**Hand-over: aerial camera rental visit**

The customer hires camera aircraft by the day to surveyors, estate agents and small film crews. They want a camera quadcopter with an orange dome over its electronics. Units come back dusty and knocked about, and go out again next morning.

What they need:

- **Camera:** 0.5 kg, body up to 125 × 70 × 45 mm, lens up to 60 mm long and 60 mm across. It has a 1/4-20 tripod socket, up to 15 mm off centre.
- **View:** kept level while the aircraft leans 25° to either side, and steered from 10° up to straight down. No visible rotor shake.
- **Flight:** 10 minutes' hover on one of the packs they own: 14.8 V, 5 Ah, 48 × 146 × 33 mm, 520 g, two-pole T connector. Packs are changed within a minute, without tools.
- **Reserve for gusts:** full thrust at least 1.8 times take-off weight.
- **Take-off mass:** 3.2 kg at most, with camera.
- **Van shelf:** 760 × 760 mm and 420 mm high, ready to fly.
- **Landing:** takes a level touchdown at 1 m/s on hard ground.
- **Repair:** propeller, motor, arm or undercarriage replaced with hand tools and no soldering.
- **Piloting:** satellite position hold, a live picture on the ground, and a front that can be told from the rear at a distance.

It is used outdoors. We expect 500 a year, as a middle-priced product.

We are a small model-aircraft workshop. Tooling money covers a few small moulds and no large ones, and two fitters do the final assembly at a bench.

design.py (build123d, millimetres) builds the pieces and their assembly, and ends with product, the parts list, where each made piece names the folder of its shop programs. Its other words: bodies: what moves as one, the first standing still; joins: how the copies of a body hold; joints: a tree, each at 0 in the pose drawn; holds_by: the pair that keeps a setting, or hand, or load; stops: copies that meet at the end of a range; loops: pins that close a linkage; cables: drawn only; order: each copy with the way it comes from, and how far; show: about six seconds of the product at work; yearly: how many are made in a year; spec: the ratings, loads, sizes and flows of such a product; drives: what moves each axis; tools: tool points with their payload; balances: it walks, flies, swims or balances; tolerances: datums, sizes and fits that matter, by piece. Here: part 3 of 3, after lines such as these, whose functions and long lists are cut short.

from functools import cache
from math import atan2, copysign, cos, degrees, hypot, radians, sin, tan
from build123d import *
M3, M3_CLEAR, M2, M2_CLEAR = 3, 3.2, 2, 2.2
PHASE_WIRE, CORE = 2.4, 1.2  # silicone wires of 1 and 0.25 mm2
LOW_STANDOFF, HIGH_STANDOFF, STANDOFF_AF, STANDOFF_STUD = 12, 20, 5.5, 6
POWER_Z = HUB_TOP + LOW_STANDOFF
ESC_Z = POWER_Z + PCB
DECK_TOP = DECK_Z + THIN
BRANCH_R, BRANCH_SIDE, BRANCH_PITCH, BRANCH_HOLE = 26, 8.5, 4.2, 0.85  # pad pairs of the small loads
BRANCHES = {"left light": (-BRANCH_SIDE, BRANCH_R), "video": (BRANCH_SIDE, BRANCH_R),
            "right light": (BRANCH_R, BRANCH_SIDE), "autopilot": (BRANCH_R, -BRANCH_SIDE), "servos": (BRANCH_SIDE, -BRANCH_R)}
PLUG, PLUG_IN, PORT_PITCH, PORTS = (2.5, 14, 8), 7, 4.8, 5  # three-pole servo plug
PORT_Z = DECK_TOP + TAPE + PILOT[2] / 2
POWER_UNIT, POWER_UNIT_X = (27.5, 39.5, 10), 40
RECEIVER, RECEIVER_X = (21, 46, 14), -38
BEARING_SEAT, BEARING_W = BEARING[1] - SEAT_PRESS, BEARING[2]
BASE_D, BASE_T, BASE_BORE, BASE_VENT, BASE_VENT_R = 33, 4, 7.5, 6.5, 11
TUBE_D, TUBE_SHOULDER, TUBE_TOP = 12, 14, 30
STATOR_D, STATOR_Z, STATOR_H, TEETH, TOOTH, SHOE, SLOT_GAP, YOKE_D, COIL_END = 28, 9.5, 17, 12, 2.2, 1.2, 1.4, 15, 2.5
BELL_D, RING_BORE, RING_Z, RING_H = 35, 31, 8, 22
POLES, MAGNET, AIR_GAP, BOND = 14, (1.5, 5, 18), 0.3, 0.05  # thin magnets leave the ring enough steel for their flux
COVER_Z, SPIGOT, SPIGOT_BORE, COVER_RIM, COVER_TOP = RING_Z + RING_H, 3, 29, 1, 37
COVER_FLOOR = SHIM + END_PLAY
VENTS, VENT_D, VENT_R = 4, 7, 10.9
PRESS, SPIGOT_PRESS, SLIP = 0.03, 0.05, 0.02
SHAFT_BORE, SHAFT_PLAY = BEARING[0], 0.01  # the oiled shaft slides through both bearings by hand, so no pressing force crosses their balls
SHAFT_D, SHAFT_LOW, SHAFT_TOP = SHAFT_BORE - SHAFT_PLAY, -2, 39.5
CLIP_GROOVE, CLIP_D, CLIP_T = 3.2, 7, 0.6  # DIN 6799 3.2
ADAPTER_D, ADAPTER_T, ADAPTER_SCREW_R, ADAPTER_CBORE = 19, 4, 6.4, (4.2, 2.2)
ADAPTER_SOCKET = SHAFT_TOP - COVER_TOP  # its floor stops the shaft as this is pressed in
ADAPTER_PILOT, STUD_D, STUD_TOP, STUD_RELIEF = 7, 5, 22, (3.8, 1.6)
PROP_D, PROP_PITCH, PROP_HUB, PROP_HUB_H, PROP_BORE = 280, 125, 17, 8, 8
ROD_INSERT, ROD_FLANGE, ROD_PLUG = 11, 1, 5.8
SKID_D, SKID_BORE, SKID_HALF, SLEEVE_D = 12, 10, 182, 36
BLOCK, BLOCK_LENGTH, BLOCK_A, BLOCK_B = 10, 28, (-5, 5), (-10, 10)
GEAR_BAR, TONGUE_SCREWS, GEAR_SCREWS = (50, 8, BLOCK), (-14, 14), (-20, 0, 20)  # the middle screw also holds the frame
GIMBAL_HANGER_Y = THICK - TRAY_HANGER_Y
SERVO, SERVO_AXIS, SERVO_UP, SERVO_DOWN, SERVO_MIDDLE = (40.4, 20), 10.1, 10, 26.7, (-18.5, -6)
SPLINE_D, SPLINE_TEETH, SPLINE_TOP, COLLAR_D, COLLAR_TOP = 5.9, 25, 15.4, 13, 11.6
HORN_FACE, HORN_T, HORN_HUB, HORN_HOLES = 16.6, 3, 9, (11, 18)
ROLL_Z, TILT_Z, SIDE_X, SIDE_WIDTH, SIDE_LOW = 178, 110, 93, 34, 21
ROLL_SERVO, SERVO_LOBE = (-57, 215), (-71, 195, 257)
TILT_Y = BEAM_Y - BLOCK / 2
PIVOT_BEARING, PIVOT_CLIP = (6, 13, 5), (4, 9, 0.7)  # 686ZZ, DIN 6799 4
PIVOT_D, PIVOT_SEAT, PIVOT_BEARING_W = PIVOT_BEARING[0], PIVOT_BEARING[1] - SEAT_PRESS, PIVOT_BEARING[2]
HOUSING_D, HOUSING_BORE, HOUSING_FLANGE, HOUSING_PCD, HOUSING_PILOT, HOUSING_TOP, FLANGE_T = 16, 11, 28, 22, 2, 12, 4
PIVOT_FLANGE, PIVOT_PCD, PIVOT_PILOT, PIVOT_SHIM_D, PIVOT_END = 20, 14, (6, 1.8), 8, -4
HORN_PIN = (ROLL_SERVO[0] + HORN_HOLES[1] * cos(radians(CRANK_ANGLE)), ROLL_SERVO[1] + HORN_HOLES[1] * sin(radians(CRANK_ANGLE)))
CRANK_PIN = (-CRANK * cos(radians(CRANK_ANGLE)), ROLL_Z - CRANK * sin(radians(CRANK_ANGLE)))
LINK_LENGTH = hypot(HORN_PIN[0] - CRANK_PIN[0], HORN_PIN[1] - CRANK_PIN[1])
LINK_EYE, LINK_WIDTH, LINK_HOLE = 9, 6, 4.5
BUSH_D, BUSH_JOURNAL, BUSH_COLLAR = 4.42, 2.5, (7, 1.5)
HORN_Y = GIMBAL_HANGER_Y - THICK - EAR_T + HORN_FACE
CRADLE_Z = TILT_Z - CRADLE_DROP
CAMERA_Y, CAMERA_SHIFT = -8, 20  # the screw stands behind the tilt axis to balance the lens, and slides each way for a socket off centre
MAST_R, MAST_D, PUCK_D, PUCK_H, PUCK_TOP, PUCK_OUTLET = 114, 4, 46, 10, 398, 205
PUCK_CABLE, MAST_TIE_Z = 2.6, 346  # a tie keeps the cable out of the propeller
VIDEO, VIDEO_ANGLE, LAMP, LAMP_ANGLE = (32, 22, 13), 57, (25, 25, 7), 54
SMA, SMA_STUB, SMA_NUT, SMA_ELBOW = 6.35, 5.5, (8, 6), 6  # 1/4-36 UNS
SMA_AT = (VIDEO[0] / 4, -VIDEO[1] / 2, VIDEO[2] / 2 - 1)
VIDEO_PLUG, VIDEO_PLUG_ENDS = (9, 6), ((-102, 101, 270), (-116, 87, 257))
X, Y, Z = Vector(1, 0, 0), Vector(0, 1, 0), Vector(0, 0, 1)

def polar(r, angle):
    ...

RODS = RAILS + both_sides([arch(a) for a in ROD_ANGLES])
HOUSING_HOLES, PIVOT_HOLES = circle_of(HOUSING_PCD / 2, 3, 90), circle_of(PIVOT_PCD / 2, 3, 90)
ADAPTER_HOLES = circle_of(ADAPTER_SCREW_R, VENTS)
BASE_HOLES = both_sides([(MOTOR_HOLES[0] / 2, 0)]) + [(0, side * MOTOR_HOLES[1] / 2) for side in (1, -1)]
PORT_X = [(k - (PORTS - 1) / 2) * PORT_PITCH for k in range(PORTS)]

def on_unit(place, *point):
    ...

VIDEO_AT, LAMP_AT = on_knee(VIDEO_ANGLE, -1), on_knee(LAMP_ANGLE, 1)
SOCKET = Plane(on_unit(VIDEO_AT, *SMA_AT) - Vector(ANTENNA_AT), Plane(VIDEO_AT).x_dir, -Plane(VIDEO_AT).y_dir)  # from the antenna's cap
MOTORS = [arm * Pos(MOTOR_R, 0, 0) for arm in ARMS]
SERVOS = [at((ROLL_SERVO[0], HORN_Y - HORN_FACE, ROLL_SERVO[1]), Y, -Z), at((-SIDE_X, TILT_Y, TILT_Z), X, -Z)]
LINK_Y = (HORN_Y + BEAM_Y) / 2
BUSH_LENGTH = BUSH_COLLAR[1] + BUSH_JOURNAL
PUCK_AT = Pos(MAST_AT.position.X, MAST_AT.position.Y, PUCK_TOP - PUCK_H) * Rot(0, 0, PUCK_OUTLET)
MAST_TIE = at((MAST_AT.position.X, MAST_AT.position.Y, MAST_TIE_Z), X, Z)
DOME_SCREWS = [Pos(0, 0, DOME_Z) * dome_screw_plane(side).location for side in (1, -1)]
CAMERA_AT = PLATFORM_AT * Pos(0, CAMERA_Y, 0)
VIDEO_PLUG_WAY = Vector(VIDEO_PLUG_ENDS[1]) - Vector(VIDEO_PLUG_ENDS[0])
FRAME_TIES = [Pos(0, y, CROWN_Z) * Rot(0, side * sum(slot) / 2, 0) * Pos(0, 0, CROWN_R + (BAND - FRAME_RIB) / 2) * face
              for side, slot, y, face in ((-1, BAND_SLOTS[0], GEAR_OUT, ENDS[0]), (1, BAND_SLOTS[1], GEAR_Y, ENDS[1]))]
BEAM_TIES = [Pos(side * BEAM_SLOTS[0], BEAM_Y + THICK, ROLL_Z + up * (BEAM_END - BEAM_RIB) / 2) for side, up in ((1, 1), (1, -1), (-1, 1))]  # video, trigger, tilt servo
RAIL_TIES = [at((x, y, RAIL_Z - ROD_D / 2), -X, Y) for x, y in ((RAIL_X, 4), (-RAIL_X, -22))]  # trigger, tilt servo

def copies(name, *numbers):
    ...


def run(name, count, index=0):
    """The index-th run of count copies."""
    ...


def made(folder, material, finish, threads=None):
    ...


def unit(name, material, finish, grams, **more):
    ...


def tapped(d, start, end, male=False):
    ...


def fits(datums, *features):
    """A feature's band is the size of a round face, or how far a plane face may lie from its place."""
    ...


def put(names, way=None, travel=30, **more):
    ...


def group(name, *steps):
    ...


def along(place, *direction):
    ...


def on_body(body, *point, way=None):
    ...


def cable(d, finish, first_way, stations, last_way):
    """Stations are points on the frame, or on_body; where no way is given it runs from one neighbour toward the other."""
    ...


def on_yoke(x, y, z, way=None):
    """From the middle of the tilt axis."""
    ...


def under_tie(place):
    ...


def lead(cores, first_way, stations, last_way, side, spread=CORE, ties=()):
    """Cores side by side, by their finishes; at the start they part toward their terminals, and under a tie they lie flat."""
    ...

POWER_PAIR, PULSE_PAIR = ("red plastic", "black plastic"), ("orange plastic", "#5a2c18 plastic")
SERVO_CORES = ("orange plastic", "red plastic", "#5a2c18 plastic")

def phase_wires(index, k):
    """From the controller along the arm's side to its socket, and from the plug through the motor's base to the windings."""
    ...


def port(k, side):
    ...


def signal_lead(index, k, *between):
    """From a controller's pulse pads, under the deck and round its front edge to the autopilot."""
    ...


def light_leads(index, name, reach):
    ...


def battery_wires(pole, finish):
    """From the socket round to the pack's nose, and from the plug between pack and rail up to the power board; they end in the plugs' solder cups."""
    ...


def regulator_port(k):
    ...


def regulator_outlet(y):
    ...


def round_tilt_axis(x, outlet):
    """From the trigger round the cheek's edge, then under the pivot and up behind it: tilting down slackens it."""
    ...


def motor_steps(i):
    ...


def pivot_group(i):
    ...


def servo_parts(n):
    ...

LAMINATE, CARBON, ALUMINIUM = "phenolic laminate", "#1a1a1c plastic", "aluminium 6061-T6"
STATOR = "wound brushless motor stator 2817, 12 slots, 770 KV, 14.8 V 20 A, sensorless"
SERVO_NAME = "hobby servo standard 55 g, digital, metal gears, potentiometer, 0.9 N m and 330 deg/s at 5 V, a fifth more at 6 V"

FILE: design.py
BUTTON_SCREWS = {6: ("Deck screw, thread lock", "Housing screw, thread lock", "Pivot screw, thread lock", "Horn screw, thread lock", "Tilt horn screw, thread lock"),
                 8: ("Dome screw, nylon patch", "Horn pin screw, thread lock"),
                 10: ("Bracket screw", "Tongue screw, thread lock", "Rod screw, thread lock", "Hanger screw, thread lock", "Tray screw, thread lock",
                      "Beam screw, thread lock", "Side screw, thread lock", "Cheek screw, thread lock", "Platform screw, thread lock", "Gear bracket screw, thread lock"),
                 12: ("Servo screw", "Crank pin screw"),
                 16: ("Gear screw, thread lock",)}
ARM_COPIES = ["Front arm-1", "Front arm-2", "Mast arm-1", "Rear arm-1"]
PROPELLERS = ["Clockwise propeller-1", "Anticlockwise propeller-1", "Clockwise propeller-2", "Anticlockwise propeller-2"]
ROTOR_RPM, HOVER_TURNS = 11400, 4
PAYLOAD_KG, FULL_THRUST, FULL_CLIMB = 0.5, 14.5, 2.1  # N of one rotor at 0.25 N m and 8,500 rpm; times the take-off weight
SERVO_LEAD = (SERVO_AXIS - SERVO[0], 0, 4 - SERVO_DOWN)
ROUTED = [-0.05, 0.05]  # band of a routed hole that takes a pilot

product = {
    "name": "Camera quadcopter with orange dome",
    "yearly": 500,
    "pieces": {
        "Lower centre plate": made("lower_plate", LAMINATE, CARBON),
        "Upper centre plate": made("upper_plate", LAMINATE, CARBON),
        "Front arm": made("arm", "aluminium 6063-T6", "#f4642a anodised"),
        "Rear arm": made("arm", "aluminium 6063-T6", "black anodised"),
        "Mast arm": made("mast_arm", "aluminium 6063-T6", "#8a8070 anodised"),
        "Power board": made("power_board", "FR4", "black plastic"),
        "Motor controller": made("motor_controller", "FR4", "black plastic"),
        "Autopilot deck": made("autopilot_deck", LAMINATE, CARBON),
        "Dome": made("dome", "ASA", "#ff9208 plastic"),
        "Dome bracket": made("dome_bracket", "PA6-GF30", "black plastic"),
        "Motor base": made("motor_base", ALUMINIUM, "black anodised", [tapped(M3, (*p, 0), (*p, BASE_T)) for p in BASE_HOLES]),
        "Magnet ring": made("magnet_ring", "mild steel S235", "black paint"),
        "Bell cover": made("bell_cover", ALUMINIUM, "black anodised", [tapped(M2, (*p, COVER_TOP - COVER_Z), (*p, COVER_FLOOR)) for p in ADAPTER_HOLES]),
        "Motor shaft": made("motor_shaft", "hardened shaft steel", "steel"),
        "Propeller adapter": made("propeller_adapter", "aluminium 7075-T6", "black anodised",
                                  [tapped(STUD_D, (0, 0, STUD_TOP), (0, 0, ADAPTER_T + ADAPTER_PILOT + STUD_RELIEF[1]), True)]),
        "Propeller washer": made("propeller_washer", ALUMINIUM, "black anodised"),
        "Clockwise propeller": made("clockwise_propeller", "PA6-GF30", "#1e1e20 plastic"),
        "Anticlockwise propeller": made("anticlockwise_propeller", "PA6-GF30", "#1e1e20 plastic"),
        "Mast foot": made("mast_foot", ALUMINIUM, "aluminium"),
        "Mast": made("mast", LAMINATE, CARBON),
        "Mast cup": made("mast_cup", ALUMINIUM, "aluminium"),
        "Gear frame": made("gear_frame", LAMINATE, CARBON),
        "Gear bracket": made("gear_bracket", LAMINATE, CARBON),
        "Corner block": made("corner_block", ALUMINIUM, "black anodised", [tapped(M3, (x, 0, BLOCK / 2), (x, 0, -BLOCK / 2)) for x in BLOCK_A]
                             + [tapped(M3, (x, BLOCK / 2, 0), (x, -BLOCK / 2, 0)) for x in BLOCK_B]),
        "Gear block": made("gear_block", ALUMINIUM, "black anodised", [tapped(M3, (x, 0, BLOCK / 2), (x, 0, -BLOCK / 2)) for x in TONGUE_SCREWS]
                           + [tapped(M3, (x, GEAR_BAR[1] / 2, 0), (x, -GEAR_BAR[1] / 2, 0)) for x in GEAR_SCREWS]),
        "Tie rod": made("tie_rod", LAMINATE, "#2a2826 plastic"),

        "Rod insert": made("rod_insert", ALUMINIUM, "black anodised", [tapped(M3, (0, 0, 0), (0, 0, ROD_INSERT))]),
        "Rail spacer": made("rail_spacer", LAMINATE, "#2a2826 plastic"),
        "Skid": made("skid", LAMINATE, "#2a2826 plastic"),
        "Skid sleeve": made("skid_sleeve", "foam", "#33312e rubber"),
        "Tray hanger": made("tray_hanger", LAMINATE, CARBON),
        "Gimbal hanger": made("gimbal_hanger", LAMINATE, CARBON),
        "Damper grommet": made("damper_grommet", "silicone", "black rubber"),
        "Battery tray": made("battery_tray", LAMINATE, CARBON),
        "Battery pad": made("battery_pad", "rubber EPDM", "black rubber"),
        "Pivot housing": made("pivot_housing", ALUMINIUM, "black anodised", [tapped(M3, (*p, 0), (*p, FLANGE_T)) for p in HOUSING_HOLES]),
        "Pivot shaft": made("pivot_shaft", "aluminium 7075-T6", "aluminium", [tapped(M3, (*p, HORN_FACE), (*p, HORN_FACE - FLANGE_T)) for p in PIVOT_HOLES]),
        "Roll beam": made("roll_beam", LAMINATE, CARBON),
        "Servo side plate": made("servo_side_plate", LAMINATE, CARBON),
        "Idler side plate": made("idler_side_plate", LAMINATE, CARBON),
        "Roll link": made("roll_link", LAMINATE, CARBON),
        "Link bush": made("link_bush", "brass C360", "brass"),
        "Cradle cheek": made("cradle_cheek", LAMINATE, CARBON),
        "Camera platform": made("camera_platform", LAMINATE, CARBON),
        "Camera pad": made("camera_pad", "rubber EPDM", "black rubber"),

        **{name: {"bought": f"ISO7380 M3x{length}", "finish": "stainless steel"} for length, names in BUTTON_SCREWS.items() for name in names},
        **{name: {"bought": "ISO4762 M3x20", "finish": "stainless steel"} for name in ("Arm bolt", "Stack bolt, thread lock", "Mast bolt")},
        **{name: {"bought": "ISO10511 M3"} for name in ("Arm nut", "Bracket nut", "Mast nut", "Servo nut", "Crank pin nut")},
        "Motor screw, thread lock": {"bought": "ISO4762 M3x14"},
        "Adapter screw, thread lock": {"bought": "ISO4762 M2x6"},
        "Propeller nut": {"bought": "ISO7040 M5", "finish": "stainless steel"},
        "Servo washer": {"bought": "ISO7089 M3"},
        "Dome insert": {"bought": "INSERT M3x4"},
        "E-clip": {"bought": "DIN6799 3.2"},
        "Pivot clip": {"bought": "DIN6799 4"},
        "Camera screw clip": {"bought": "DIN6799 5"},
        "Bearing outer ring": {"bought": "BEARING 684"},
        "Bearing inner ring": {"bought": "BEARING 684"},
        "Pivot bearing outer ring": {"bought": "BEARING 686"},
        "Pivot bearing inner ring": {"bought": "BEARING 686"},
        "Shim ring": unit("shim ring 4 x 6 x 0.5, steel", "steel", "steel", 0.06),
        "Pivot shim": unit("shim ring 6 x 8 x 0.5, steel", "steel", "steel", 0.09),
        "Dome spacer": unit("nylon round spacer M3 x 2, plain, outside 4.5", "PA6", "black plastic", 0.02),
        "Arm washer": unit("large or penny washer ISO7093 M3, 9 x 0.8, zinc steel", "steel", "zinc steel", 0.35),
        "Gear spacer": unit("aluminium round spacer M3 x 3, plain, outside 6", "aluminium", "black anodised", 0.16),
        "Low standoff": unit("hexagon standoff M3 x 12, female-female, 5.5 across flats, aluminium", "aluminium", "black anodised", 0.65,
                             threads=[tapped(M3, (0, 0, end), (0, 0, LOW_STANDOFF / 2)) for end in (0, LOW_STANDOFF)]),
        "High standoff": unit("male-female hexagon standoff M3 x 20 + 6, 5.5 across flats, aluminium", "aluminium", "black anodised", 1.4,
                              threads=[tapped(M3, (0, 0, 0), (0, 0, -STANDOFF_STUD), True), tapped(M3, (0, 0, HIGH_STANDOFF), (0, 0, HIGH_STANDOFF - STANDOFF_STUD))]),
        "Stator core": unit(STATOR, "silicon steel", "dark grey paint", 34),
        "Stator windings": unit(STATOR, "enamelled copper", "copper", 22),
        "Magnet": unit("neodymium block magnet 18 x 5 x 1.5, N42SH", "neodymium", "nickel", 1.01),
        "Solder pin": unit("tinned copper solder pin 2.9 x 4.2, flat head", "copper", "tin", 0.3),
        "Capacitor": unit("low-ESR electrolytic capacitor 470 uF 25 V, 8 x 16", "aluminium", "#22305a plastic", 1.4),
        "Capacitor bed": unit("neutral-cure silicone adhesive, bead", "silicone", "white rubber", 0.15),
        "Autopilot": unit("multirotor flight controller module 5 V 1.5 W with gyros, accelerometers, barometer and pack voltage input", "ABS", "#d8401c plastic", 27),
        "Autopilot tape": unit("double-sided foam tape 1 mm, 28 x 41", "foam", "grey rubber", 0.5),
        "Signal plug": unit("keyed servo plug, 3 poles, 2.54 mm", "PA6", "black plastic", 0.4),
        "Autopilot power unit": unit("switching regulator module, 7.4 to 26 V in, 5 V 3 A out, with pack voltage sense output", "ABS", "#3a3a3c plastic", 28),
        "Servo regulator": unit("switching regulator module for two servos, 7.4 to 26 V in, 6 V 6 A out, current limited, pulses passed through", "ABS", "black plastic", 11),
        "Motor socket": unit("keyed three-pole motor socket MR30, 30 A", "PA6", "black plastic", 1.4),
        "Motor plug": unit("keyed three-pole motor plug MR30, 30 A", "PA6", "black plastic", 1.1),
        "Radio receiver": unit("2.4 GHz radio receiver, 8 channels, 5 V 0.4 W", "ABS", "black plastic", 12),
        "Satellite puck": unit("GPS and compass puck 5 V 0.3 W", "ABS", "white plastic", 27),
        "Puck tape": unit("double-sided foam tape 1 mm, disc 24", "foam", "grey rubber", 0.2),
        "Status lamp": unit("autopilot status lamp module 5 V 0.5 W", "ABS", "black plastic", 13),
        "Video transmitter": unit("5.8 GHz video transmitter, 7 to 24 V, 3 W", "aluminium", "#4a4a4e anodised", 20, threads=[tapped(SMA, SMA_AT, Vector(SMA_AT) - Y * SMA_STUB, True)]),
        "Video antenna": unit("5.8 GHz mushroom antenna with bendable stalk and SMA plug", "ABS", "#e4e0dc plastic", 12,
                              threads=[tapped(SMA, SOCKET.offset(1).origin, SOCKET.offset(SMA_STUB).origin)]),
        "Video power plug": unit("two-pole in-line plug pair in heat-shrink sleeve, 3 A", "PA6", "#c8281a plastic", 1.5),
        "Light strip": unit("self-adhesive LED strip 12 V 1 W, 8 x 100", "silicone", "white plastic", 2),
        **{name: unit("cable tie 2.5 x 100, black nylon, 80 N", "PA6", "black plastic", 0.2, flexible=True) for name in ("Wire tie", "Light tie", "Phase tie", "Frame tie", "Beam tie", "Rail tie", "Mast tie")},
        "Rotation tag": unit("self-adhesive vinyl label 16 x 28", "PVC", "white plastic", 0.1, flexible=True),
        "Skid grommet": unit("rubber grommet for a 16 mm hole, 16 x 12, 2 mm panel", "rubber", "black rubber", 1.44, flexible=True),
        "Wire grommet": unit("rubber grommet for an 8 mm hole, 8 x 5, 2 mm panel", "rubber", "black rubber", 0.33, flexible=True),
        "Lead sleeve": unit("insulating silicone sleeve 6.5 x 6, as a bush for the motor's leads", "silicone", "black rubber", 0.05),
        "Skid plug": unit("rubber end plug for tube 12 x 1", "rubber", "black rubber", 1),
        "Battery": unit("lithium polymer battery pack 4S 14.8 V 5 Ah 30C with balance lead", "lithium polymer", "#202024 plastic", 520),
        "Battery strap": unit("hook-and-loop strap 20 x 250", "fabric", "black fabric", 4, flexible=True),
        "Battery socket": unit("two-pole T socket, 60 A", "PA6", "#b02a22 plastic", 2),
        "Battery plug": unit("two-pole T plug, 60 A", "PA6", "#b02a22 plastic", 2),
        "Servo case": unit(SERVO_NAME, "PA6-GF30", "black plastic", 22),
        "Servo heat sink": unit(SERVO_NAME, "aluminium", "#e8a010 anodised", 24),
        "Servo floor": unit(SERVO_NAME, "PA6-GF30", "black plastic", 7),
        "Servo output": unit(SERVO_NAME, "brass", "brass", 1.2, threads=[tapped(M3, (0, 0, SPLINE_TOP), (0, 0, SPLINE_TOP - 5.4))]),
        "Servo horn": unit("aluminium servo arm, 25 teeth, two M3 holes", "aluminium", "black anodised", 1.6,
                           threads=[tapped(M3, (r, 0, HORN_FACE), (r, 0, HORN_FACE - HORN_T)) for r in HORN_HOLES]),
        "Camera screw": unit("captive camera screw 1/4-20 UNC with coin slot", "stainless steel", "stainless steel", 7),  # its thread goes into the payload
        "Camera interface": unit("infrared shutter trigger with video socket, 5 V 0.1 W", "ABS", "black plastic", 4),
    },
    "bodies": {
        "frame": [],
        **{f"rotor {i + 1}": [f"{name}-{i + 1}" for name in ("Magnet ring", "Bell cover", "Motor shaft", "Shim ring", "E-clip", "Propeller adapter", "Propeller washer", "Propeller nut")]
           + [PROPELLERS[i], *run("Magnet", POLES, i), *run("Bearing inner ring", 2, i), *run("Adapter screw, thread lock", VENTS, i)] for i in range(4)},
        "roll yoke": ["Roll beam-1", *run("Beam tie", 3), "Pivot shaft-1", "Pivot shim-1", "Pivot clip-1", "Servo side plate-1", "Idler side plate-1", "Pivot housing-2", "Link bush-2", "Crank pin screw-1", "Crank pin nut-1",
                      *servo_parts(2)[:3], *copies("Corner block", 3, 4), *run("Pivot bearing inner ring", 2), *run("Pivot bearing outer ring", 2, 1), *run("Pivot screw, thread lock", 3),
                      *run("Housing screw, thread lock", 3, 1), *run("Beam screw, thread lock", 4), *run("Side screw, thread lock", 4),
                      *run("Servo screw", 4, 1), *run("Servo washer", 4, 1), *run("Servo nut", 4, 1)],
        "cradle": ["Camera platform-1", "Camera pad-1", "Camera interface-1", "Pivot shaft-2", "Pivot shim-2", "Pivot clip-2", "Servo output-2", "Servo horn-2",
                   "Horn screw, thread lock-2", *run("Cradle cheek", 2), *copies("Corner block", 5, 6), *run("Pivot bearing inner ring", 2, 1), *run("Pivot screw, thread lock", 3, 1),
                   *run("Tilt horn screw, thread lock", 2), *run("Cheek screw, thread lock", 4), *run("Platform screw, thread lock", 4)],
        "camera screw": ["Camera screw-1", "Camera screw clip-1"],
        "roll horn": ["Servo output-1", "Servo horn-1", "Horn screw, thread lock-1", "Link bush-1", "Horn pin screw, thread lock-1"],
        "roll link": ["Roll link-1"],
    },
    "joins": [
        *[join for i, n in enumerate((1, 2, 3, 4)) for join in (
            [f"Stator core-{n}", f"Motor base-{n}", "glue"], [f"Lead sleeve-{n}", f"Motor base-{n}", "glue"],
            [f"Bell cover-{n}", f"Magnet ring-{n}", "press"], [f"Motor shaft-{n}", f"Bell cover-{n}", "press"],
            *[[magnet, f"Magnet ring-{n}", "glue"] for magnet in run("Magnet", POLES, i)],
            *[[ring, f"Motor base-{n}", "press"] for ring in run("Bearing outer ring", 2, i)],
            *[[pin, board, "solder"] for pin in run("Solder pin", 2, i) for board in ("Power board-1", f"Motor controller-{n}")],
            *[[capacitor, f"Motor controller-{n}", "solder"] for capacitor in run("Capacitor", 2, i)],
            *[[bed, other, "glue"] for bed, capacitor in zip(run("Capacitor bed", 2, i), run("Capacitor", 2, i)) for other in (capacitor, "Power board-1")],
            [f"Motor controller-{n}", "Power board-1", "glue"],  # both ends are bonded down, so the pins carry only current
            [f"Wire tie-{n}", ARM_COPIES[i], "tie"], [f"Wire tie-{n}", f"Motor socket-{n}", "tie"], [f"Motor plug-{n}", f"Motor socket-{n}", "press"],
            [f"Skid sleeve-{n}", f"Skid-{i % 2 + 1}", "glue"], [f"Skid plug-{n}", f"Skid-{i % 2 + 1}", "press"],
            [f"Skid grommet-{n}", f"Gear frame-{i // 2 + 1}", "glue"], [f"Skid grommet-{n}", f"Skid-{i % 2 + 1}", "glue"],  # so the skids cannot roll
            [f"Wire grommet-{n}", ("Lower centre plate-1", "Upper centre plate-1")[i // 2], "snap"],
            [f"Damper grommet-{n}", ("Tray hanger-1", "Gimbal hanger-1")[i // 2], "snap"])],
        *[join for i, n in enumerate((1, 2)) for join in (
            *[[ring, f"Pivot housing-{n}", "press"] for ring in run("Pivot bearing outer ring", 2, i)],
            [f"Frame tie-{n}", "Gear frame-1", "tie"], [f"Rail tie-{n}", f"Tie rod-{n}", "tie"], [f"Signal plug-{2 * PORTS + n}", "Servo regulator-1", "press"],
            *[[tie, ARM_COPIES[i], "tie"] for tie in run("Light tie", 3, i)],
            *[[tie, ARM_COPIES[i + 2], "tie"] for tie in run("Phase tie", 2, i)],
            [f"Light strip-{n}", ARM_COPIES[i], "glue"], [f"Rotation tag-{n}", ARM_COPIES[2 * i], "glue"], [f"Dome insert-{n}", f"Dome bracket-{n}", "press"],
            [f"Battery pad-{n}", "Battery tray-1", "glue"], [f"Battery strap-{n}", "Battery tray-1", "tie"], [f"Battery strap-{n}", "Battery-1", "tie"])],
        *[[f"Rod insert-{k + 1}", f"Tie rod-{k % len(RODS) + 1}", "glue"] for k in range(2 * len(RODS))],
        *[[plug, "Autopilot-1", "press"] for plug in run("Signal plug", 2 * PORTS)],
        *[[a, b, "glue"] for a, b in (
            ("Autopilot tape-1", "Autopilot deck-1"), ("Autopilot-1", "Autopilot tape-1"), ("Autopilot power unit-1", "Autopilot deck-1"), ("Radio receiver-1", "Autopilot deck-1"),
            ("Mast-1", "Mast foot-1"), ("Mast cup-1", "Mast-1"), ("Puck tape-1", "Mast cup-1"), ("Satellite puck-1", "Puck tape-1"),
            ("Video transmitter-1", "Gear frame-1"), ("Status lamp-1", "Gear frame-1"),
            ("Servo regulator-1", "Lower centre plate-1"), ("Camera pad-1", "Camera platform-1"), ("Camera interface-1", "Corner block-6"))],
        *[[tie, "Roll beam-1", "tie"] for tie in run("Beam tie", 3)], ["Mast tie-1", "Mast-1", "tie"],
        ["Battery socket-1", "Battery plug-1", "press"],
    ],
    "joints": [
        *[{"name": f"rotor {i + 1}", "type": "hinge", "on": "frame", "moves": f"rotor {i + 1}", "at": list(MOTORS[i].position), "axis": [0, 0, 1 if i % 2 else -1]} for i in range(4)],
        {"name": "camera roll", "type": "hinge", "on": "frame", "moves": "roll yoke", "at": [0, GIMBAL_HANGER_Y, ROLL_Z], "axis": [0, 1, 0], "range": [-30, 30]},
        {"name": "camera tilt", "type": "hinge", "on": "roll yoke", "moves": "cradle", "at": [0, TILT_Y, TILT_Z], "axis": [1, 0, 0], "range": [-90, 15]},
        {"name": "roll servo", "type": "hinge", "on": "frame", "moves": "roll horn", "at": [ROLL_SERVO[0], HORN_Y, ROLL_SERVO[1]], "axis": [0, 1, 0]},
        {"name": "roll link", "type": "hinge", "on": "roll horn", "moves": "roll link", "at": [HORN_PIN[0], LINK_Y, HORN_PIN[1]], "axis": [0, 1, 0]},
        {"name": "camera shift", "type": "slide", "on": "cradle", "moves": "camera screw", "at": list(CAMERA_AT.position), "axis": [1, 0, 0], "range": [-CAMERA_SHIFT, CAMERA_SHIFT],
         "holds_by": ["Camera pad-1", "Camera screw clip-1"]},
    ],
    "stops": [{"joint": "camera shift", "at": side * CAMERA_SHIFT, "between": ["Camera screw-1", "Camera platform-1"]} for side in (1, -1)],
    "loops": [{"between": ["roll link", "roll yoke"], "at": [CRANK_PIN[0], LINK_Y, CRANK_PIN[1]], "axis": [0, 1, 0]}],
    "drives": [
        *[{"joint": f"rotor {n}", "by": [f"Stator core-{n}", f"Magnet ring-{n}"], "rated": 0.2, "peak": 0.25, "speed": 6 * ROTOR_RPM} for n in (1, 2, 3, 4)],
        # The 18 mm horn and the 23 mm crank gear the roll servo down by 1.28 when level and 1.25 at least; on 6 V it turns at 395 deg/s.
        {"joint": "camera roll", "by": ["Servo case-1", "Servo output-1"], "rated": 0.38, "peak": 1.14, "speed": 300},
        {"joint": "camera tilt", "by": ["Servo case-2", "Servo output-2"], "rated": 0.3, "peak": 0.9, "speed": 330},
    ],
    "tools": [{"on": "Camera platform-1", "at": [0, TILT_Y, CRADLE_Z], "payload_kg": PAYLOAD_KG}],
    "balances": True,
    # Rails: pack 14.8 V, 26 A in hover and 80 A in a burst, through the T plug (60 A lasting) and 4 mm2 wires to the power board; pulling the plug is the hard stop.
    #   The pack's side is the socket, so no live blade lies open. As is usual on model aircraft, it has no cut-out or main fuse that could stop the rotors:
    #   the controllers limit their current. The power unit measures the pack and tells the autopilot by the third core of its lead: the lamp warns at 14.4 V,
    #   and the aircraft lands at 14 V. The pack's balance lead is left off
    #   14.8 V, 20 A to each motor controller by its two solder pins; three 1 mm2 phase wires and a 30 A plug go on to the motor, which has no brake or encoder.
    #   14.8 V by pairs of wires, each behind a fuse of its own: 3 A to the autopilot's power unit (1.2 A at most), 4 A to the servo regulator (2.4 A at most),
    #   1 A to the video transmitter (0.2 A, the only load on its in-line plug) and 0.5 A to the lights' regulator. A fault in servos, video or lights leaves the autopilot running.
    #   12 V, 0.2 A from the power board's regulator to the two light strips, by pairs of wires.
    #   5 V, 3 A from the power unit to the autopilot, and from there to receiver, trigger, status lamp and puck: 0.56 A in all.
    #   6 V, 6 A from the servo regulator to the two servos, 2.5 A each when stalled; it shares only ground and pulses with the autopilot.
    # Signals: a pulse lead from the autopilot to each controller and, through their regulator, to each servo; the receiver fires the shutter trigger, and one of its channels has the autopilot stop the rotors;
    #   video goes from there to the transmitter. The yoke's three leads are tied to the beam and leave it at the roll axis, where rolling takes no length.
    "cables": [
        *[wire for i in range(4) for k in range(3) for wire in phase_wires(i, k)],
        *battery_wires(1, "red rubber"), *battery_wires(-1, "black rubber"),
        *signal_lead(0, 0, (-27, 11, 317), (-13, 17, 320), (PORT_X[0], 32, 320)),
        *signal_lead(1, 3, (10, 35, 316)),
        *signal_lead(2, 2, (27, -5, 315), (6, 8, 320), (PORT_X[2], 32, 320)),
        *signal_lead(3, 1, (-10, -26, 317), (PORT_X[1], 0, 320), (PORT_X[1], 32, 320)),
        *light_leads(0, "left light", 208), *light_leads(1, "right light", 204),
        *lead(POWER_PAIR, Z, [(*BRANCHES["autopilot"], ESC_Z), (29, -14, 321), (36, -30, 319), (42, -41, 327), (POWER_UNIT_X, -31, DECK_TOP + 7), (POWER_UNIT_X, -POWER_UNIT[1] / 2, DECK_TOP + 6)], Y, Y, BRANCH_PITCH),
        *lead(SERVO_CORES, -Y, [(POWER_UNIT_X - 9, -POWER_UNIT[1] / 2, DECK_TOP + 6), (29, -32, PORT_Z), (19, -40, PORT_Z), port(4, -1)], Y, Z),
        *lead(SERVO_CORES, -Y, [(RECEIVER_X + 5, -RECEIVER[1] / 2, DECK_TOP + 9), (-30, -33, PORT_Z), (-19, -40, PORT_Z), port(0, -1)], Y, Z),
        cable(PUCK_CABLE, "black plastic", along(PUCK_AT, 1, 0, 0),
              [on_unit(PUCK_AT, PUCK_D / 2 + 1.5, 0, 3), (47, -96, 381), (54, -94, 369), (69, -88, 365), (79, -84.6, 356),
               on_unit(MAST_TIE, 0, (MAST_D + PUCK_CABLE) / 2 + BOND, 0), (81, -85, 335), (85, -92, 320), (81, -103, 310), (71, -103, 304),
               (63, -94, 298), (56, -85, 289), (48, -75, 286), (40, -63, 297), (26, -56, 325), (PORT_X[3] + 4, -45, PORT_Z - 1), port(3, -1)], Y),
        *lead(SERVO_CORES, Y, [port(4, 1), (9, 46, 337), (6, 68, 331), (10, 80, 313), (28, 83, 292), (50, 85, 276), (76, 92, 260), under_tie(FRAME_TIES[1]),
                               (118, 91, 236), on_unit(LAMP_AT, -LAMP[0] / 2, 0, LAMP[2] / 2)], along(LAMP_AT, 1, 0, 0), Z, ties=FRAME_TIES),
        *lead(POWER_PAIR, -Z, [(*BRANCHES["video"], POWER_Z), (6, 36, 296), (0, 62, 296), (-10, 84, 286), (-22, 98, 283), (-42, 102, 274), under_tie(FRAME_TIES[0]),
                               (-80, 105, 267), (-92, 107, 274), VIDEO_PLUG_ENDS[0]], VIDEO_PLUG_WAY, X, BRANCH_PITCH, FRAME_TIES),
        *lead(POWER_PAIR, VIDEO_PLUG_WAY, [VIDEO_PLUG_ENDS[1], (-124, 83, 244), (-131, 87, 220), on_unit(VIDEO_AT, -VIDEO[0] / 2, -4, 6)], along(VIDEO_AT, 1, 0, 0), Y, 2 * CORE),
        *lead(POWER_PAIR, -Z, [(*BRANCHES["servos"], POWER_Z), (11, -35, 297), (22, -56, 296), (28, -64, 290), regulator_outlet(4)], -X, X, BRANCH_PITCH),
        *lead(PULSE_PAIR, X, [regulator_outlet(0), (27, -72, 294), (22, -68, 316), (8, -58, 331), (PORT_X[2], -43, PORT_Z), port(2, -1)], Y, Y),
        *lead(PULSE_PAIR, X, [regulator_outlet(-4), (28, -77, 294), (20, -73, 317), (4, -62, 332), (PORT_X[1], -44, PORT_Z), port(1, -1)], Y, Y),
        *lead(SERVO_CORES, Z, [on_unit(SERVOS[0], *SERVO_LEAD), (-61, -73, 255), (-68, -79, 265), (-58, -82, 274), (-42, -77, 283), regulator_port(1)], X, X),
        *lead(SERVO_CORES, Z, [on_body("roll yoke", on_unit(SERVOS[1], *SERVO_LEAD)), on_yoke(-117, 7, 44), on_yoke(-104, 20, 58), on_yoke(-86, 18, 70), on_yoke(-62, 11, 75),
                               on_body("roll yoke", under_tie(BEAM_TIES[2])), on_yoke(-24, 12, 73), on_yoke(-8, 24, 70), (-14, 10, 192), (-30, 0, 212), (-37, -8, 246), under_tie(RAIL_TIES[1]),
                               (-48, -33, 257), (-66, -40, 268), (-66, -54, 272), (-50, -70, 274), (-36, -70, 284), regulator_port(0)], X, Y, ties=BEAM_TIES + RAIL_TIES),
        *lead(SERVO_CORES, Y, [*round_tilt_axis(84, 2), on_yoke(78, 10, 48), on_yoke(64, 11, 60), on_body("roll yoke", under_tie(BEAM_TIES[1])), on_yoke(24, 12, 62), on_yoke(8, 24, 66),
                               (14, 10, 190), (30, -2, 210), (37, -10, 244), under_tie(RAIL_TIES[0]), (54, 16, 251), (92, 8, 223), (125, -8, 206), (138, -24, 212), (134, -36, 236), (104, -30, 250),
                               (76, 4, 272), (72, 22, 300), (62, 30, 324), (34, 48, 338), (-20, 50, 340), (RECEIVER_X, 35, DECK_TOP + 9), (RECEIVER_X, RECEIVER[1] / 2, DECK_TOP + 9)],
              -Y, Z, ties=BEAM_TIES + RAIL_TIES),
        *lead(("#b8a838 plastic", "black plastic"), Y, [*round_tilt_axis(88, -2), on_yoke(84, 12, 50), on_yoke(70, 13, 71), on_body("roll yoke", under_tie(BEAM_TIES[0])), on_yoke(22, 12, 75),
                               on_yoke(2, 26, 73), (-8, 22, 184), (-70, 66, 202), (-108, 84, 215), (-124, 88, 210), on_unit(VIDEO_AT, -VIDEO[0] / 2, 4, 6)],
              along(VIDEO_AT, 1, 0, 0), Z, ties=BEAM_TIES),
    ],
    # Each finished bell and each propeller is balanced on a spindle to 1 g mm before it is fitted; that is no step of their plans
    "order": [
        put("Lower centre plate-1"), put(run("Wire grommet", 2), Z), put(ARM_COPIES, Z),
        group("upper plate", put("Upper centre plate-1"), put(run("Wire grommet", 2, 1), Z), put(run("Dome bracket", 2), Z), put(run("Bracket screw", 4), Z), put(run("Bracket nut", 4), -Z),
              *[put(f"Dome insert-{n}", along(place, 0, 0, 1)) for n, place in enumerate(DOME_SCREWS, 1)]),
        put("@upper plate", Z), put(run("Arm bolt", 4), -Z), put(run("Arm nut", 4), Z), put(run("Stack bolt, thread lock", 4), -Z), put(run("Low standoff", 4), Z),
        *[step for i in range(4) for step in motor_steps(i)],
        group("power stage", put("Power board-1"), put(run("Motor controller", 4), Z), put(run("Solder pin", 8), Z), put(run("Capacitor", 8), Z), put(run("Capacitor bed", 8), in_place="poured")),
        put("@power stage", Z), put(run("High standoff", 4), Z), put("Autopilot deck-1", Z), put(run("Deck screw, thread lock", 4), Z),
        put(["Autopilot tape-1", "Autopilot power unit-1", "Radio receiver-1"], Z), put("Autopilot-1", Z), put(run("Signal plug", PORTS), Y), put(run("Signal plug", PORTS, 1), -Y),
        put("Servo regulator-1", Z),
        group("mast", put("Mast foot-1"), put("Mast-1", Z)), put("@mast", Z), put(run("Mast bolt", 2), Z), put(run("Arm washer", 2, 4), -Z), put(run("Mast nut", 2), -Z),
        put("Mast cup-1", Z), put("Puck tape-1", Z), put("Satellite puck-1", Z),
        put(run("Light strip", 2), -Z), put(run("Rotation tag", 2), Z), put(run("Wire tie", 4) + run("Light tie", 6) + run("Phase tie", 4), in_place="tied"),

        pivot_group(0), pivot_group(1),
        group("cradle", put("Camera platform-1"), put(copies("Corner block", 5, 6), Z), put(run("Platform screw, thread lock", 4), -Z), put("Camera screw-1", -Z),
              put("Camera screw clip-1", -X, 20), put("Camera pad-1", Z), put("Cradle cheek-1", -X), put("Cradle cheek-2", X),
              put(run("Cheek screw, thread lock", 2), -X), put(run("Cheek screw, thread lock", 2, 1), X), put("Camera interface-1", Z),
              put("@pivot 2", X), put(run("Pivot screw, thread lock", 3, 1), -X), put("Idler side plate-1", X), put(run("Housing screw, thread lock", 3, 1), X)),
        group("tilt servo", put("Servo side plate-1"), put(servo_parts(2), X, 40), put(run("Servo screw", 4, 1), -X), put(run("Servo washer", 4, 1), X), put(run("Servo nut", 4, 1), X),
              put("Servo horn-2", X), put("Horn screw, thread lock-2", X)),
        group("yoke", put("Roll beam-1"), put(copies("Corner block", 3, 4), -Y), put(run("Beam screw, thread lock", 4), Y), put("@pivot 1", -Y), put(run("Pivot screw, thread lock", 3), Y),
              put("@cradle", -Z, 95), put(run("Side screw, thread lock", 2, 1), X), put("@tilt servo", -X), put(run("Side screw, thread lock", 2), -X), put(run("Tilt horn screw, thread lock", 2), X),
              put("Link bush-2", -Y), put("Roll link-1", -Y), put("Crank pin screw-1", -Y), put("Crank pin nut-1", Y)),
        group("camera mount", put("Gimbal hanger-1"), put(run("Damper grommet", 2, 1), -Y), put("Corner block-2", -Y), put(run("Hanger screw, thread lock", 2, 1), Y),
              put(servo_parts(1), -Y), put(run("Servo screw", 4), Y), put(run("Servo washer", 4), -Y), put(run("Servo nut", 4), -Y),
              put("Servo horn-1", Y), put("Horn screw, thread lock-1", Y), put("Link bush-1", Y),
              put("@yoke", Y), put(run("Housing screw, thread lock", 3), -Y), put("Horn pin screw, thread lock-1", Y)),
        group("tray", put("Battery tray-1"), put(run("Battery pad", 2), Z), put("Tray hanger-1", -Y, 130), put("Corner block-1", -Z), put(run("Hanger screw, thread lock", 2), Y),
              put(run("Tray screw, thread lock", 2), Z), put(run("Damper grommet", 2), Y)),
        *[group(f"bracket {n}", put(f"Gear block-{n}"), put(f"Gear bracket-{n}", way), put(run("Gear bracket screw, thread lock", 2, n - 1), way)) for n, way in ((1, Y), (2, -Y))],
        *[group(f"rod {k}", put(f"Tie rod-{k}"), put(f"Rod insert-{k}", Y), put(f"Rod insert-{k + len(RODS)}", -Y)) for k in range(1, len(RODS) + 1)],
        group("gear", put("@camera mount"), put("@tray", Y), put(run("Tray screw, thread lock", 2, 1), Z), put("@rod 1", Y, 200), put("@rod 2", Y, 200),
              put(run("Rail spacer", 2), Y, 60), put(run("Rail spacer", 2, 1), -Y, 60), put("@bracket 1", Y), put("@bracket 2", -Y), put("Gear frame-1", Y), put("Gear frame-2", -Y),
              put(copies("Rod screw, thread lock", 1, 2), Y), put(copies("Rod screw, thread lock", 7, 8), -Y),
              put("@rod 3", Z), put("@rod 4", Z), put("@rod 5", X), put("@rod 6", -X),
              put(copies("Rod screw, thread lock", 3, 4, 5, 6), Y), put(copies("Rod screw, thread lock", 9, 10, 11, 12), -Y),
              put(run("Gear spacer", 2), Z), put("Gear screw, thread lock-1", Y), put("Gear screw, thread lock-2", -Y),
              put(run("Skid grommet", 2), Y), put(run("Skid grommet", 2, 1), -Y), put(run("Skid", 2), Y, 2 * SKID_HALF), put(run("Skid sleeve", 2), Y, 100), put(run("Skid sleeve", 2, 1), -Y, 100),
              put(run("Skid plug", 2), Y), put(run("Skid plug", 2, 1), -Y), put(["Video transmitter-1", "Status lamp-1"], -Y), put("Video antenna-1", SOCKET.z_dir)),
        put("@gear", -Z), put(run("Tongue screw, thread lock", 4), Z), put(copies("Signal plug", 2 * PORTS + 1, 2 * PORTS + 2), -X, 10), put("Video power plug-1", -X), put("Battery plug-1", Y),
        put([*run("Frame tie", 2), *run("Beam tie", 3), *run("Rail tie", 2), "Mast tie-1"], in_place="tied"),
        put("Dome-1", path=[[0, 0, 65], [-30, 30, 0], [0, 0, 60]]),  # it passes under the puck
        *[put(f"{name}-{n}", along(place, 0, 0, 1)) for n, place in enumerate(DOME_SCREWS, 1) for name in ("Dome spacer", "Dome screw, nylon patch")],
        put(PROPELLERS, Z), put(run("Propeller washer", 4), Z), put(run("Propeller nut", 4), Z),
        put("Battery-1", Y, 200), put(run("Battery strap", 2), in_place="tied"), put("Battery socket-1", Y, 15),
    ],
    "tolerances": {
        "Motor base": fits([(BASE_D / 2 - 1, 0, 0), (BEARING_SEAT / 2, 0, BEARING_W / 2)], *[((BEARING_SEAT / 2, 0, z), "JS6") for z in (BEARING_W / 2, TUBE_TOP - BEARING_W / 2)],
                           (((TUBE_D - BOND) / 2, 0, STATOR_Z + STATOR_H / 2), "js7"), *[(((BEARING_SEAT + BASE_BORE) / 4, 0, z), 0.02) for z in (BEARING_W, TUBE_TOP - BEARING_W)]),
        "Magnet ring": fits([(BELL_D / 2 - 0.5, 0, RING_H), (BELL_D / 2, 0, RING_H / 2)], ((*polar(RING_BORE / 2, 180 / POLES), RING_H - 1), "JS7")),
        "Bell cover": fits([(BELL_D / 2 - 0.5, 0, 0), ((SHAFT_D - PRESS) / 2, 0, SPIGOT)], (((SHAFT_D - PRESS) / 2, 0, SPIGOT), "JS6"), (((RING_BORE + SPIGOT_PRESS) / 2, 0, -1), "js6"),
                           *[((SHAFT_D, 0, z), 0.03) for z in (COVER_FLOOR, COVER_TOP - COVER_Z)]),
        "Motor shaft": fits([(SHAFT_D / 2, 0, TUBE_TOP), (0, 0, SHAFT_TOP)], ((SHAFT_D / 2, 0, TUBE_TOP), "h5"), (((SHAFT_D + CLIP_GROOVE) / 4, 0, -CLIP_T - BOND), 0.03)),
        "Propeller adapter": fits([(ADAPTER_D / 2 - 1, 0, 0), (SHAFT_BORE / 2, 0, 1)], ((SHAFT_BORE / 2, 0, 1), "H7"), (((PROP_BORE - SLIP) / 2, 0, ADAPTER_T + 3), "h7"),
                                  ((1, 0, ADAPTER_SOCKET), 0.03)),
        **{name: fits([(0, PROP_BORE / 2 + 2, -PROP_HUB_H / 2), (PROP_BORE / 2, 0, 0)], ((PROP_BORE / 2, 0, 0), "H8")) for name in ("Clockwise propeller", "Anticlockwise propeller")},
        "Pivot housing": fits([(HOUSING_FLANGE / 2 - 1, 0, 0), (PIVOT_SEAT / 2, 0, 0)], *[((PIVOT_SEAT / 2, 0, z), "JS6") for z in (0, HOUSING_TOP - 2)], ((HOUSING_D / 2, 0, -1), "h8"),
                              *[(((PIVOT_SEAT + HOUSING_BORE) / 4, 0, z), 0.03) for z in (PIVOT_BEARING_W - HOUSING_PILOT, HOUSING_TOP - PIVOT_BEARING_W)]),
        "Pivot shaft": fits([(PIVOT_D / 2, 0, FLANGE_T), (PIVOT_FLANGE / 2 - 1, 0, HORN_FACE)], ((PIVOT_D / 2, 0, FLANGE_T), "h6"), ((PIVOT_PILOT[0] / 2, 0, HORN_FACE + 1), "h8"),
                            ((PIVOT_D, 0, HORN_FACE - FLANGE_T), 0.03), (((PIVOT_D + PIVOT_CLIP[0]) / 4, 0, -HOUSING_PILOT - PIVOT_CLIP[2] - BOND), 0.03)),
        **{name: fits([(d, z, 0), (d / 2, z, 1)], ((d / 2, z, 1), ROUTED)) for name, d, z in (
            ("Gimbal hanger", HOUSING_D + 2 * BOND, ROLL_Z), ("Idler side plate", HOUSING_D + 2 * BOND, 0), ("Roll beam", PIVOT_PILOT[0] + 2 * BOND, 0), ("Cradle cheek", PIVOT_PILOT[0] + 2 * BOND, 0))},
        "Link bush": fits([(BUSH_COLLAR[0] / 2 - 1, 0, 0), (BUSH_D / 2, 0, BUSH_LENGTH - 1)], ((BUSH_D / 2, 0, BUSH_LENGTH - 1), "h8")),
        "Roll link": fits([(LINK_LENGTH / 2, 0, 0), (LINK_HOLE / 2, 0, 1)], *[((x + LINK_HOLE / 2, 0, 1), ROUTED) for x in (0, LINK_LENGTH)]),
    },
    "show": [
        {"move": {**{f"rotor {n}": 360 * HOVER_TURNS * k for n in (1, 2, 3, 4)}, "camera roll": roll, "camera tilt": tilt}, "seconds": 1.5, "steady": True}
        for k, (roll, tilt) in enumerate(((25, -20), (-25, -45), (0, -90), (0, 0)), 1)
    ],
    "spec": {"grams": 2050, "volts": 14.8, "watts": 385, "run_hours": 0.17, "use": "outdoor",  # the pieces come to about 2360 g, so the grams here are too low
             "loads": [{"on": "Motor base-1", "newtons": FULL_THRUST, "way": list(Z), "at": list(MOTORS[0].position)},
                       {"on": "Camera platform-1", "newtons": round(9.81 * PAYLOAD_KG * FULL_CLIMB), "way": list(-Z), "at": [0, TILT_Y, CRADLE_Z]}]},
}
